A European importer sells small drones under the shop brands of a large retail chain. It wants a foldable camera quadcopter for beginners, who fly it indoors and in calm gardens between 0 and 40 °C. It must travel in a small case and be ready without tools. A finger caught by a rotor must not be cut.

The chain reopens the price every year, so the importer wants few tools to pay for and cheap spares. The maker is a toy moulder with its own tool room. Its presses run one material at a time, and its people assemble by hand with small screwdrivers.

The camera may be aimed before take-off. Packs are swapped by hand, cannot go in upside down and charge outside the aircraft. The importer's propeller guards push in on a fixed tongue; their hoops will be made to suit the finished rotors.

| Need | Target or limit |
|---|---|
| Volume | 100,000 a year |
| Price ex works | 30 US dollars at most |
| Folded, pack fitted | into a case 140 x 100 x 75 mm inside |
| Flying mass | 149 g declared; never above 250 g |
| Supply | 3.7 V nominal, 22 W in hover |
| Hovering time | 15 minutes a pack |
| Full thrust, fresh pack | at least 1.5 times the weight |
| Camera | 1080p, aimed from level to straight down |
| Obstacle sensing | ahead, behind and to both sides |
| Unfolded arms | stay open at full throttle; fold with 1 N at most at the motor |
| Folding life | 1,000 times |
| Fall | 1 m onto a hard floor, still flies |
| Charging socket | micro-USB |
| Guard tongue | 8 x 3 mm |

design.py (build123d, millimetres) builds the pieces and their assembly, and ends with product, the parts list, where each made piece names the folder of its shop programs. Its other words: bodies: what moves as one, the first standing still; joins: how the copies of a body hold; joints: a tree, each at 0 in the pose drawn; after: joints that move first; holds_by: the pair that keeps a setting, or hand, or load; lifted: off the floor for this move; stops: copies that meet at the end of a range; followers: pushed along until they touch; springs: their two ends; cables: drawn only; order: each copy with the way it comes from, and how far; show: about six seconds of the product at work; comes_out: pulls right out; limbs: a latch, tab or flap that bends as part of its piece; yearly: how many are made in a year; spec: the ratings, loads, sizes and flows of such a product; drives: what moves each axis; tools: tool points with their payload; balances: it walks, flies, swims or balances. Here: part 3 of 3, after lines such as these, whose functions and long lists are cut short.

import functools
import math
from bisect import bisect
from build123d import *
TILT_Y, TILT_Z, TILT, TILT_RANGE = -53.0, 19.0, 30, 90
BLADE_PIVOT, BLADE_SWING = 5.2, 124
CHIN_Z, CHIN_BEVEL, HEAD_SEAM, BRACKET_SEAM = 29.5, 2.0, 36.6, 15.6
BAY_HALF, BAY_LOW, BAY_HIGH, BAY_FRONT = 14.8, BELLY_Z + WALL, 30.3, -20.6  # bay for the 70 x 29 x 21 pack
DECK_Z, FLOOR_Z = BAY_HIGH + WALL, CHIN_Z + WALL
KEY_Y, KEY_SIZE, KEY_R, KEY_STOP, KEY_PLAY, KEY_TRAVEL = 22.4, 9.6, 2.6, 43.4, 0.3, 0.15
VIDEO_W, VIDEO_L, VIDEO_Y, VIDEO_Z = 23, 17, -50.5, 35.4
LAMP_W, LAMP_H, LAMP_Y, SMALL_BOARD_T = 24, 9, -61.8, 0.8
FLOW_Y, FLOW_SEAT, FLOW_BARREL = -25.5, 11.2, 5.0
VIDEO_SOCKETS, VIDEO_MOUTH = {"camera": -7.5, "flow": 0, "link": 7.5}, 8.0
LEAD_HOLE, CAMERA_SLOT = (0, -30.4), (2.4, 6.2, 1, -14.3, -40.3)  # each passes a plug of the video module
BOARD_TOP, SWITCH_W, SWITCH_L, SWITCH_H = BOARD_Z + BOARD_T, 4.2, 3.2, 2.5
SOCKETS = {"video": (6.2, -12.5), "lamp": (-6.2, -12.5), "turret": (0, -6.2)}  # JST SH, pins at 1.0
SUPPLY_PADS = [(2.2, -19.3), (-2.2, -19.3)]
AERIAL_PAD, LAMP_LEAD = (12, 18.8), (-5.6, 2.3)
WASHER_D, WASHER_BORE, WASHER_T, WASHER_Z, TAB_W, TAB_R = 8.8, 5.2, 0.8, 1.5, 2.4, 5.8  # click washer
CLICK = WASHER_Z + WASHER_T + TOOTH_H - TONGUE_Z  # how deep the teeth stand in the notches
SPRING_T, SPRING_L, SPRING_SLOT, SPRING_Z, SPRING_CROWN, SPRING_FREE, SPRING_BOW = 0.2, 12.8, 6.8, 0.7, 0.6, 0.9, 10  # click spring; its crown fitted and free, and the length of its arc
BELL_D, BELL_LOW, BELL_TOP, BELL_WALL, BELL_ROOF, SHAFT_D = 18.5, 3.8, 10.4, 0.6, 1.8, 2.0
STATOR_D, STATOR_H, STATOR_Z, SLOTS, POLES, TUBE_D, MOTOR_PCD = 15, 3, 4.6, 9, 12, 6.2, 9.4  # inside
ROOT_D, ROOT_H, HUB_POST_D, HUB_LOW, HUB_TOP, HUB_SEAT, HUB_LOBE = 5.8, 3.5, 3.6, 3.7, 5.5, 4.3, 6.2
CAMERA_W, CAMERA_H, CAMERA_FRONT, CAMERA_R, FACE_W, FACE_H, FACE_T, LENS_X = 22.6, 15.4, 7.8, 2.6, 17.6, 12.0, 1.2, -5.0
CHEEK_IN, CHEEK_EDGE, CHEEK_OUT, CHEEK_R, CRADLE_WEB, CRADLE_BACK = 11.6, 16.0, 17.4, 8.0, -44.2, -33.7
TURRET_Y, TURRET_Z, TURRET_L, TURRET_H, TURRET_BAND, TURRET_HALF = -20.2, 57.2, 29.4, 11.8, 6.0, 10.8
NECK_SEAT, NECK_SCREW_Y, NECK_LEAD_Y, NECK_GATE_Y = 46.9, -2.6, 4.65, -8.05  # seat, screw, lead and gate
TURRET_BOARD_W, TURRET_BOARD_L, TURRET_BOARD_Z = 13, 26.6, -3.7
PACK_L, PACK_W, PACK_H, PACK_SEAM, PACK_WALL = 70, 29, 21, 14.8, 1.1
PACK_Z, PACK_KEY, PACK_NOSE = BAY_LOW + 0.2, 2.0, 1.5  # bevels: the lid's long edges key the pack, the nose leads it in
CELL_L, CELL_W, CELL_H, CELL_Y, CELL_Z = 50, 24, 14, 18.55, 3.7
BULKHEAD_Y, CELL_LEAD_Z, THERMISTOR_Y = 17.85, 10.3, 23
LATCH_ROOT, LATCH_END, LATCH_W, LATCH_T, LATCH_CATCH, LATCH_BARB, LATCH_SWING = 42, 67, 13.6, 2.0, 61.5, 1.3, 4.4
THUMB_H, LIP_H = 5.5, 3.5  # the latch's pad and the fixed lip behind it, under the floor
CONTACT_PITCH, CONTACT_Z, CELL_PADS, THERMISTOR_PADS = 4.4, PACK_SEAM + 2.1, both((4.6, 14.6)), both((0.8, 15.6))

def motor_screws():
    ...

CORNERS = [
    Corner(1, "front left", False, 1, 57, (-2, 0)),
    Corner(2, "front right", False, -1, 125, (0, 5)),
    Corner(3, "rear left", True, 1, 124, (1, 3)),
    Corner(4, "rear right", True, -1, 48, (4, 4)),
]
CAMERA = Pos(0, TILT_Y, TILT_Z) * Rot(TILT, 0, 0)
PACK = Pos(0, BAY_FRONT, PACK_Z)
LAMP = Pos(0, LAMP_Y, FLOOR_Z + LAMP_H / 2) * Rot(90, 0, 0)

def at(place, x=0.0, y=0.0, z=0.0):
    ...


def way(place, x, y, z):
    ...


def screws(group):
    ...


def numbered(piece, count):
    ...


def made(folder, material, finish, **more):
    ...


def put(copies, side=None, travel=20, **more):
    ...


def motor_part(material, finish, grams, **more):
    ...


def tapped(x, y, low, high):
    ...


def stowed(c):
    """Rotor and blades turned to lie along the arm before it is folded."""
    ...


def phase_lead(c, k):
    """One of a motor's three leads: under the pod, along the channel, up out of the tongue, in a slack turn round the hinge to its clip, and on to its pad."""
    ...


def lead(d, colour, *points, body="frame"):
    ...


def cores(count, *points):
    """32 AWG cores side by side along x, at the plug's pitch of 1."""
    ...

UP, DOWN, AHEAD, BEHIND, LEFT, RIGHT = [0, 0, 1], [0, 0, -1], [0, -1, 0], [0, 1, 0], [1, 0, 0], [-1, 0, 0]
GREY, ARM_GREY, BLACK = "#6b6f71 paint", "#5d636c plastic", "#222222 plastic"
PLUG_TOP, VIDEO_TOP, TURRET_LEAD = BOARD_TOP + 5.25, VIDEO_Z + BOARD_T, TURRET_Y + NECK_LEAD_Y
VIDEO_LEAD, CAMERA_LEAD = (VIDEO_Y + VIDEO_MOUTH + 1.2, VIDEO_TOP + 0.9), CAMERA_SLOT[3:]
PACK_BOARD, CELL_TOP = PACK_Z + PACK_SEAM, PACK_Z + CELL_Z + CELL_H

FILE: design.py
BATTERY = ["Battery tray-1", "Battery lid-1", "Cell-1", "Cell pad-1", "Thermistor-1", "Charge board-1", "Battery socket-1"]
BOARD_SOCKETS, BOARD_PLUGS = ["Socket-1", "Link socket-1", "Lamp socket-1"], ["Plug-1", "Link plug-1", "Lamp plug-1"]
MOTOR_FIXED = lambda c: [*c.own("Motor base"), *c.own("Motor stator"), *c.own("Motor winding"), *c.own("Motor bearing", 2)]
MOTOR_TURNING = lambda c: [*c.own("Motor bell"), *c.own("Motor magnets")]

product = {
    "name": "Folding camera quadcopter",
    "yearly": 100000,
    "pieces": {
        "Lower body": made("lower_body", "ABS", GREY),
        "Upper shell": made("upper_shell", "ABS", GREY),
        "Belly cover": made("belly_cover", "ABS", ARM_GREY),
        "Bezel": made("bezel", "ABS", BLACK),
        "Light guide": made("light_guide", "PC", "#e4e7f2 plastic"),
        "Power key": made("power_key", "ABS", "#5c6062 plastic"),
        "Arm A": made("arm_a", "ABS", ARM_GREY),
        "Arm B": made("arm_b", "ABS", ARM_GREY),
        "Front arm cover": made("front_arm_cover", "ABS", ARM_GREY),
        "Rear arm cover": made("rear_arm_cover", "ABS", ARM_GREY),
        "Foot": made("foot", "TPE", "black rubber"),
        "Click washer": made("click_washer", "acetal (POM)", BLACK),
        "Click spring": made("click_spring", "stainless spring steel 301", "stainless steel", flexible=True),
        "Hub": made("hub", "PA6", BLACK),
        "Blade A": made("blade_a", "PA6", "#454446 plastic"),
        "Blade B": made("blade_b", "PA6", "#454446 plastic"),
        "Cradle": made("cradle", "ABS", GREY),
        "Cradle cover": made("cradle_cover", "ABS", GREY),
        "Camera front": made("camera_front", "ABS", BLACK),
        "Camera back": made("camera_back", "ABS", BLACK),
        "Camera face": made("camera_face", "ABS", "#161616 plastic"),
        "Turret band": made("turret_band", "ABS", "#2e2e2f plastic"),
        "Turret cap left": made("turret_cap_left", "ABS", "#2e2e2f plastic"),
        "Turret cap right": made("turret_cap_right", "ABS", "#2e2e2f plastic"),
        "Battery tray": made("battery_tray", "ABS", ARM_GREY),
        "Battery lid": made("battery_lid", "ABS", ARM_GREY),
        "Cell pad": made("cell_pad", "foam", "black foam"),
        "Main board": made("main_board", "FR4", "blue"),
        "Lamp board": made("lamp_board", "FR4", "white"),
        "Turret board": made("turret_board", "FR4", "black"),
        "Charge board": made("charge_board", "FR4", "green"),
        "Motor base": motor_part("aluminium", "black paint", 1.0, threads=[tapped(x, y, 0, 3.2) for x, y in motor_screws()]),
        "Motor stator": motor_part("steel", "blackened steel", 1.6),
        "Motor winding": motor_part("copper", "copper", 1.1),
        "Motor bearing": motor_part("steel", "steel", 0.15),
        "Motor bell": motor_part("steel", "chrome", 2.8, threads=[tapped(x, 0, BELL_TOP, BELL_TOP - BELL_ROOF) for x in (BLADE_PIVOT, -BLADE_PIVOT)]),
        "Motor magnets": motor_part("steel", "steel", 1.0),
        "Camera module": {"bought": "camera module 1080p, 60 degree lens, 3.3 V 0.3 W", "material": "plastic", "finish": "#3a3340 plastic", "grams": 0.8},
        "Video module": {"bought": "WiFi video module 2.4 GHz, two camera inputs, 3.7 V 0.9 W", "material": "FR4", "finish": "green plastic", "grams": 2.6},
        "Flow sensor": {"bought": "optical flow camera module 3.3 V 0.1 W", "material": "plastic", "finish": BLACK, "grams": 0.7},
        "Infrared emitter": {"bought": "infrared LED 3 mm 940 nm in a right-angle holder, 1.3 V 0.03 W", "material": "plastic", "finish": "#15151c plastic", "grams": 0.15},
        "Dome receiver": {"bought": "infrared receiver 38 kHz with all-round dome lens, 3.3 V 0.003 W", "material": "plastic", "finish": "#08080a plastic", "grams": 0.2},
        "Dome socket": {"bought": "socket strip 1.27 pitch, 3 pins, 1 A", "material": "plastic", "finish": BLACK, "grams": 0.05},
        "Video plug": {"bought": "low plug for the video module, 0.5 A", "material": "plastic", "finish": "white plastic", "grams": 0.03},
        "Power switch": {"bought": "tactile switch PTS810, 1.6 N, with return dome", "material": "plastic", "finish": "steel", "grams": 0.05},
        "Switch button": {"bought": "tactile switch PTS810, 1.6 N, with return dome", "material": "plastic", "finish": BLACK, "grams": 0.01},
        "Socket": {"bought": "socket JST SH BM04B, 4 pins, 1 A", "material": "plastic", "finish": "#e8e0cc plastic", "grams": 0.08},
        "Plug": {"bought": "plug JST SHR-04V, 4 pins, 1 A", "material": "plastic", "finish": "white plastic", "grams": 0.04},
        "Link socket": {"bought": "socket JST SH BM05B, 5 pins, 1 A", "material": "plastic", "finish": "#e8e0cc plastic", "grams": 0.09},
        "Link plug": {"bought": "plug JST SHR-05V, 5 pins, 1 A", "material": "plastic", "finish": "white plastic", "grams": 0.05},
        "Lamp socket": {"bought": "socket JST SH BM02B, 2 pins, 1 A", "material": "plastic", "finish": "#e8e0cc plastic", "grams": 0.05},
        "Lamp plug": {"bought": "plug JST SHR-02V, 2 pins, 1 A", "material": "plastic", "finish": "white plastic", "grams": 0.03},
        "Battery plug": {"bought": "blade battery connector, 2 poles, 15 A, male with ears", "material": "plastic", "finish": BLACK, "grams": 0.6},
        "Battery socket": {"bought": "blade battery connector, 2 poles, 15 A, female", "material": "plastic", "finish": BLACK, "grams": 0.4},
        "Cell": {"bought": "lithium polymer pouch cell 3.7 V 1500 mAh 25C", "material": "aluminium", "finish": "aluminium", "grams": 33},
        "Thermistor": {"bought": "NTC thermistor 68k B4100 with leads", "material": "plastic", "finish": BLACK, "grams": 0.03},
        "Lead sleeve": {"bought": "silicone tube 1.5 x 2.5, 3.5 long", "material": "silicone", "finish": "black rubber", "grams": 0.02},
        "Light shield": {"bought": "black PVC tube 6 x 6.6, 7.5 long", "material": "plastic", "finish": BLACK, "grams": 0.05},
        "Friction ring": {"bought": "ORING 4x1"},
        "Hinge pin": {"bought": "ISO2338 3x12"},
        "Screw": {"bought": "TAPPING 1.7x5"},
        "Bracket screw": {"bought": "TAPPING 1.7x7"},
        "Motor screw": {"bought": "ISO7045 M1.6x4 with locking patch"},
        "Blade screw": {"bought": "ISO7045 M1.6x6 with locking patch", "finish": "blackened steel"},
    },
    "bodies": {
        "frame": ["Lower body-1"],
        **{f"{c.name} arm": [c.arm, c.cover, *MOTOR_FIXED(c), *c.own("Motor screw", 3), *screws(c.name), *([] if c.rear else c.own("Foot"))] for c in CORNERS},
        **{f"{c.name} rotor": [*MOTOR_TURNING(c), *c.own("Hub"), *c.own("Blade screw", 2)] for c in CORNERS},
        **{f"{c.name} blade {k + 1}": [blade] for c in CORNERS for k, blade in enumerate(c.blades)},
        **{f"{c.name} click": c.own("Click washer") for c in CORNERS},
        "camera": ["Camera front-1", "Camera back-1", "Camera face-1", "Camera module-1", "Friction ring-1", *screws("camera")],
        "battery": BATTERY,
        "key": ["Power key-1", "Switch button-1"],
    },
    "joins": [
        ["Bezel-1", "Light guide-1", "glue"],
        ["Camera face-1", "Camera front-1", "glue"],
        ["Light shield-1", "Turret board-1", "glue"],
        ["Flow sensor-1", "Belly cover-1", "glue"],
        *[[piece, "Turret band-1", "glue"] for piece in ("Turret cap left-1", "Turret cap right-1", "Dome receiver-1")],
        *[[part, "Turret board-1", "solder"] for part in (*numbered("Infrared emitter", 4), "Dome socket-1")],
        ["Dome receiver-1", "Dome socket-1", "press"],
        *[[pin, "Lower body-1", "press"] for pin in numbered("Hinge pin", 4)],
        *[[part, "Main board-1", "solder"] for part in ("Power switch-1", *BOARD_SOCKETS)],
        *[[plug, socket, "press"] for plug, socket in zip(BOARD_PLUGS, BOARD_SOCKETS)],  # each plug is held by its friction lock and pulls out by hand
        *[[plug, "Video module-1", "press"] for plug in numbered("Video plug", 3)],
        *[[sleeve, "Lower body-1", "clamp"] for sleeve in numbered("Lead sleeve", 4)],  # the jaws of the clip are stiff and the sleeve gives
        *[[*c.own("Foot"), c.cover, "press"] for c in CORNERS[:2]],
        ["Battery socket-1", "Charge board-1", "solder"],
        *[[piece, "Cell-1", "glue"] for piece in ("Cell pad-1", "Thermistor-1", "Battery tray-1")],  # double-sided tape
        ["Battery lid-1", "Battery tray-1", "weld"],  # ultrasonic
    ],
    "joints": [
        *[{"name": f"{c.name} fold", "type": "hinge", "on": "frame", "moves": f"{c.name} arm", "at": at(c.hinge, z=5), "axis": UP, "range": sorted((0, c.fold)),
           "holds_by": [*c.own("Click washer"), c.arm], "lifted": True,
           "after": stowed(c) if c.rear else {**stowed(CORNERS[c.number + 1]), f"{CORNERS[c.number + 1].name} fold": CORNERS[c.number + 1].fold, **stowed(c)}} for c in CORNERS],
        *[{"name": f"{c.name} click", "type": "slide", "on": "frame", "moves": f"{c.name} click", "at": at(c.detent, z=WASHER_Z), "axis": UP, "range": [-CLICK, 0]} for c in CORNERS],
        *[{"name": f"{c.name} rotor", "type": "hinge", "on": f"{c.name} arm", "moves": f"{c.name} rotor", "at": at(c.motor, z=STATOR_Z), "axis": UP} for c in CORNERS],
        *[{"name": f"{c.name} blade {k + 1}", "type": "hinge", "on": f"{c.name} rotor", "moves": f"{c.name} blade {k + 1}", "at": at(place, z=ROOT_H / 2), "axis": UP,
           "range": [-BLADE_SWING - c.lag[k], BLADE_SWING - c.lag[k]], "holds_by": "load"} for c in CORNERS for k, place in enumerate(c.pivots)],
        {"name": "camera tilt", "type": "hinge", "on": "frame", "moves": "camera", "at": at(CAMERA), "axis": LEFT, "range": [-TILT, TILT_RANGE - TILT], "holds_by": ["Friction ring-1", "Cradle-1"]},
        {"name": "battery", "type": "slide", "on": "frame", "moves": "battery", "at": at(PACK, 0, PACK_L / 2, PACK_H / 2), "axis": BEHIND, "range": [0, PACK_L], "comes_out": True,
         "after": {"latch": LATCH_SWING}, "holds_by": ["Battery tray-1", "Belly cover-1"]},
        {"name": "power key", "type": "slide", "on": "frame", "moves": "key", "at": [0, KEY_Y, KEY_STOP], "axis": DOWN, "range": [-KEY_PLAY, KEY_TRAVEL],
         "holds_by": ["Switch button-1", "Power switch-1"]},  # below 0 the key lifts alone and the button stays in its switch
    ],
    "limbs": [{"name": "latch", "of": "Battery tray-1", "box": [[-LATCH_W / 2 - 0.3, LATCH_ROOT + 1, -THUMB_H - 0.5], [LATCH_W / 2 + 0.3, LATCH_END + 0.3, LATCH_T + 0.2]],
               "at": at(PACK, 0, LATCH_ROOT + 1, LATCH_T / 2), "axis": LEFT, "range": [0, LATCH_SWING]}],  # the tongue bends along its length
    "stops": [
        *[{"joint": f"{c.name} fold", "at": end, "between": [c.arm, "Lower body-1"]} for c in CORNERS for end in (0, c.fold)],
        {"joint": "camera tilt", "at": -TILT, "between": ["Camera front-1", "Cradle-1"]},
        {"joint": "camera tilt", "at": TILT_RANGE - TILT, "between": ["Camera front-1", "Cradle cover-1"]},
        {"joint": "battery", "at": 0, "between": ["Battery lid-1", "Lower body-1"]},
        {"joint": "power key", "at": -KEY_PLAY, "between": ["Power key-1", "Upper shell-1"]},
        {"joint": "power key", "at": KEY_TRAVEL, "between": ["Switch button-1", "Power switch-1"]},
    ],
    "followers": [{"joint": f"{c.name} click", "between": [*c.own("Click washer"), c.arm], "toward": 1} for c in CORNERS],
    "springs": [{"copy": c.own("Click spring")[0], "from": ["frame", at(c.detent, SPRING_L / 2, 0, SPRING_Z)], "to": [f"{c.name} click", at(c.detent, 0, 0, WASHER_Z)]} for c in CORNERS],
    # Direct drive: 3200 rpm/V gives 3.0 mN m an ampere. Hover at 164 g: 6,450 rpm, 4.95 mN m, 1.9 A.
    # Full throttle on a full cell: 8,900 rpm, 9.4 mN m, 3.4 A, and 1.9 times the drone's weight in thrust.
    "drives": [{"joint": f"{c.name} rotor", "by": [*c.own("Motor stator"), *c.own("Motor bell")], "rated": 0.005, "peak": 0.01, "speed": 61000} for c in CORNERS],
    "tools": [{"on": "Camera front-1", "at": at(CAMERA, LENS_X, -CAMERA_FRONT), "payload_kg": 0}],
    "balances": True,
    # Supply rails
    #   VBAT  3.7 V, 5.9 A in hover, 14 A peak, 20 A for 0.03 s as the rotors speed up: cell > two 20 AWG leads > charge board (15 A fuse,
    #         cut-out above 28 A, micro-USB charger with a thermistor on the cell) > blade connector > two 20 AWG leads > main board
    #   +3V3  0.15 A: regulator on the main board, for the flight controller, inertial sensor, barometer, radio and the four motor controllers
    # Loads
    #   four motors, 3.4 A peak each: a three-phase bridge each on the main board, held shut by its gate resistors while +3V3 is off; three 28 AWG leads
    #         through the arm and round its hinge, soldered at the board; no encoder, no brake
    #   video module, 0.25 A from VBAT through a switch on the main board, and its serial link: four-core lead to the "video" socket; camera and flow sensor plug into the module
    #   nose lamp, 40 mA: switched on the main board, lead to the "lamp" socket
    #   turret (four emitters, one receiver), 3.3 V: four-core lead through the neck to the "turret" socket
    #   power key, 0.1 mA: wakes the regulator, which the flight controller then holds on; a second press stops all four bridges and lets go; pulling the battery cuts the supply
    "cables": [
        *[phase_lead(c, k) for c in CORNERS for k in range(3)],
        *[lead(1.4, colour, (x, BAY_FRONT - 5.7, PACK_Z + CONTACT_Z - 0.8, *AHEAD), (x, LEAD_HOLE[1] - 0.5, CHIN_Z + 1, *UP), (x, LEAD_HOLE[1] - 0.5, BOARD_TOP, *UP),
               (x, (y + LEAD_HOLE[1]) / 2, BOARD_TOP + 5.3, *BEHIND), (x, y, BOARD_TOP, *DOWN)) for (x, y), colour in zip(SUPPLY_PADS, ("red", "black"))],
        *[lead(1.4, colour, (x, BAY_FRONT + CELL_Y, PACK_Z + CELL_LEAD_Z, *AHEAD), (x, BAY_FRONT + y, PACK_BOARD - SMALL_BOARD_T, *UP), body="battery") for (x, y), colour in zip(CELL_PADS, ("red", "black"))],
        *[lead(0.4, "black", (x / 2, BAY_FRONT + THERMISTOR_Y - 1.5, CELL_TOP + 0.5, *AHEAD), (x / 2, BAY_FRONT + CELL_Y, CELL_TOP + 0.4, *AHEAD), (x, BAY_FRONT + y, PACK_BOARD, *DOWN), body="battery") for x, y in THERMISTOR_PADS],
        lead(1.2, "orange", ["camera", at(CAMERA, LENS_X, -1.8), way(CAMERA, -1, 1, 0)], ["camera", at(CAMERA, -9.5), RIGHT], (-CHEEK_IN - 0.4, TILT_Y, TILT_Z, *RIGHT), (-15, TILT_Y + 3.4, TILT_Z, *BEHIND),
             (*CAMERA_LEAD, CHIN_Z - 3, *UP), (*CAMERA_LEAD, FLOOR_Z + 1, *UP), (-11.4, -35.6, VIDEO_TOP + 1, *LEFT), (VIDEO_SOCKETS["camera"], *VIDEO_LEAD, *AHEAD)),
        lead(1.2, "orange", (0, FLOW_Y - 4, FLOW_SEAT + 2.4, *UP), (0, LEAD_HOLE[1], CHIN_Z, *UP), (0, LEAD_HOLE[1] - 6, VIDEO_LEAD[1], *AHEAD), (VIDEO_SOCKETS["flow"], *VIDEO_LEAD, *AHEAD)),
        *cores(4, (VIDEO_SOCKETS["link"], *VIDEO_LEAD, *BEHIND), (4.4, -32, 40, *BEHIND), (6, -18, 44.2, *BEHIND), (SOCKETS["video"][0] - 0.5, SOCKETS["video"][1], PLUG_TOP, 0, 1, -1)),
        *cores(2, (*at(LAMP, *LAMP_LEAD), 0, 1, 0.4), (-5.6, -54, 40.6, 0, 1, 0.2), (-5, -32, 42, *BEHIND), (-6.6, -18, 44.2, *BEHIND), (*SOCKETS["lamp"], PLUG_TOP, 0, 1, -1)),
        # the turret's lead lies in a loop under the roof: 60 mm, so that it is plugged in with the shell held clear
        *cores(4, (0, TURRET_LEAD, TURRET_Z + TURRET_BOARD_Z, *DOWN), (0, TURRET_LEAD, NECK_SEAT, *DOWN), (0, TURRET_LEAD + 2.4, 45.1, *BEHIND), (0, 12, 44.3, *BEHIND), (0, 14, 42.3, *DOWN),
               (0, 12, 40.3, *AHEAD), (0, 1, 41.5, 0, -1, 0.4), (0, SOCKETS["turret"][1] + 1.8, PLUG_TOP + 1.7, *AHEAD), (*SOCKETS["turret"], PLUG_TOP, *DOWN)),
        lead(0.5, "white", (*AERIAL_PAD, BOARD_TOP, *UP), (9, 20, 42, -0.5, 1, 0.2), (8.2, 30, 42.5, *BEHIND), (6, 44, 40, -0.4, 1, -0.4)),  # aerial of the radio; its end is free
        lead(0.8, "grey", (5, VIDEO_Y - 8.3, VIDEO_TOP + 0.4, 1, -0.2, 0.3), (13, -57.5, 39, 1, 0.6, 0), (17.5, -52.5, 39.5, 0.4, 1, 0)),  # aerial of the video module; its end is free
    ],
    "order": [
        *[{"group": f"{c.name} arm", "steps": [
            put(c.arm), put([*MOTOR_FIXED(c), *MOTOR_TURNING(c)], UP), put(c.own("Motor screw", 3), DOWN, 10), put(c.cover, DOWN, 10), put(screws(c.name), DOWN, 10),
            *([] if c.rear else [put(c.own("Foot"), DOWN, 10)])]} for c in CORNERS],
        {"group": "main board", "steps": [put("Main board-1"), put(["Power switch-1", "Switch button-1"], UP, 10), put(BOARD_SOCKETS, UP, 10)]},
        {"group": "nose", "steps": [put("Light guide-1"), put("Bezel-1", AHEAD, 25)]},
        {"group": "emitters", "steps": [put("Turret board-1"), put([*numbered("Infrared emitter", 4), "Dome socket-1"], UP, 10), put("Light shield-1", UP, 10)]},
        {"group": "turret", "steps": [put("Turret band-1"), put("@emitters", LEFT, 25), put("Dome receiver-1", UP, 12),
                                      put("Turret cap left-1", LEFT, 10), put("Turret cap right-1", RIGHT, 10)]},
        {"group": "top", "steps": [put("Upper shell-1"), put("@turret", UP), put(screws("turret"), DOWN, 40)]},
        {"group": "belly", "steps": [put("Belly cover-1"), put("Flow sensor-1", UP)]},
        {"group": "camera", "steps": [put("Camera front-1"), put("Camera module-1", way(CAMERA, 0, 1, 0), 12), put("Camera back-1", way(CAMERA, 0, 1, 0), 12),
                                      put(screws("camera"), way(CAMERA, 0, 1, 0), 14), put("Camera face-1", way(CAMERA, 0, -1, 0), 5), put("Friction ring-1", in_place="opened")]},  # the ring is stretched over the flag
        {"group": "charger", "steps": [put("Charge board-1"), put("Battery socket-1", UP, 10)]},
        {"group": "battery", "steps": [put("Battery tray-1"), put("Cell-1", UP), put(["Cell pad-1", "Thermistor-1"], UP), put("@charger", UP), put("Battery lid-1", UP)]},
        *[{"group": f"{c.name} propeller", "steps": [put(c.own("Hub")), put(c.blades, DOWN, 10)]} for c in CORNERS],
        put("Lower body-1"),
        put("Battery plug-1", DOWN, 30), put(screws("plug"), DOWN, 30),
        put("Cradle-1", DOWN, 25), put(screws("cradle"), DOWN, 25), put("@camera", DOWN, 25), put("Cradle cover-1", DOWN), put(screws("cradle cover"), DOWN),
        put("@belly", DOWN), put(screws("belly"), DOWN),
        put(numbered("Hinge pin", 4), UP, 30), put(numbered("Click spring", 4), UP, 30), put(numbered("Click washer", 4), UP, 30),
        *[put(f"@{c.name} arm", UP, 30) for c in CORNERS],
        put(numbered("Lead sleeve", 4), UP, 15),
        put("@main board", UP), put(screws("board"), UP),
        put("Video module-1", UP), put(screws("video"), UP), put(numbered("Video plug", 3), path=[[0, 3, 0], [0, 3, 15]]),
        put("Lamp board-1", UP), put("@nose", UP), put(BOARD_PLUGS, UP, 10), put("Power key-1", UP, 10),
        put("@top", UP, 30), put([*screws("shell"), *numbered("Bracket screw", 4)], DOWN, 35),
        *[step for c in CORNERS for step in (put(f"@{c.name} propeller", UP, 10), put(c.own("Blade screw", 2), UP, 10))],
        put("@battery", BEHIND, PACK_L + 5),
    ],
    "show": [
        {"move": {"power key": KEY_TRAVEL}, "seconds": 0.2},
        {"move": {"power key": 0}, "light": True, "seconds": 0.2},
        {"move": {"camera tilt": -TILT, **{f"{c.name} rotor": -c.hand * 1080 for c in CORNERS}}, "seconds": 1.2, "steady": True},
        {"move": {"camera tilt": TILT_RANGE - TILT, **{f"{c.name} rotor": -c.hand * 2520 for c in CORNERS}}, "seconds": 1.6, "steady": True},
        {"move": {"camera tilt": 0, **{joint: value - c.hand * 2880 * joint.endswith("rotor") for c in CORNERS for joint, value in stowed(c).items()}}, "seconds": 1},
        {"move": {f"{c.name} fold": c.fold for c in CORNERS[2:]}, "seconds": 1},
        {"move": {f"{c.name} fold": c.fold for c in CORNERS[:2]}, "seconds": 1},
    ],
    "spec": {"size": [None, None, 65], "grams": 149, "volts": 3.7, "watts": 22, "run_hours": 0.25},
}
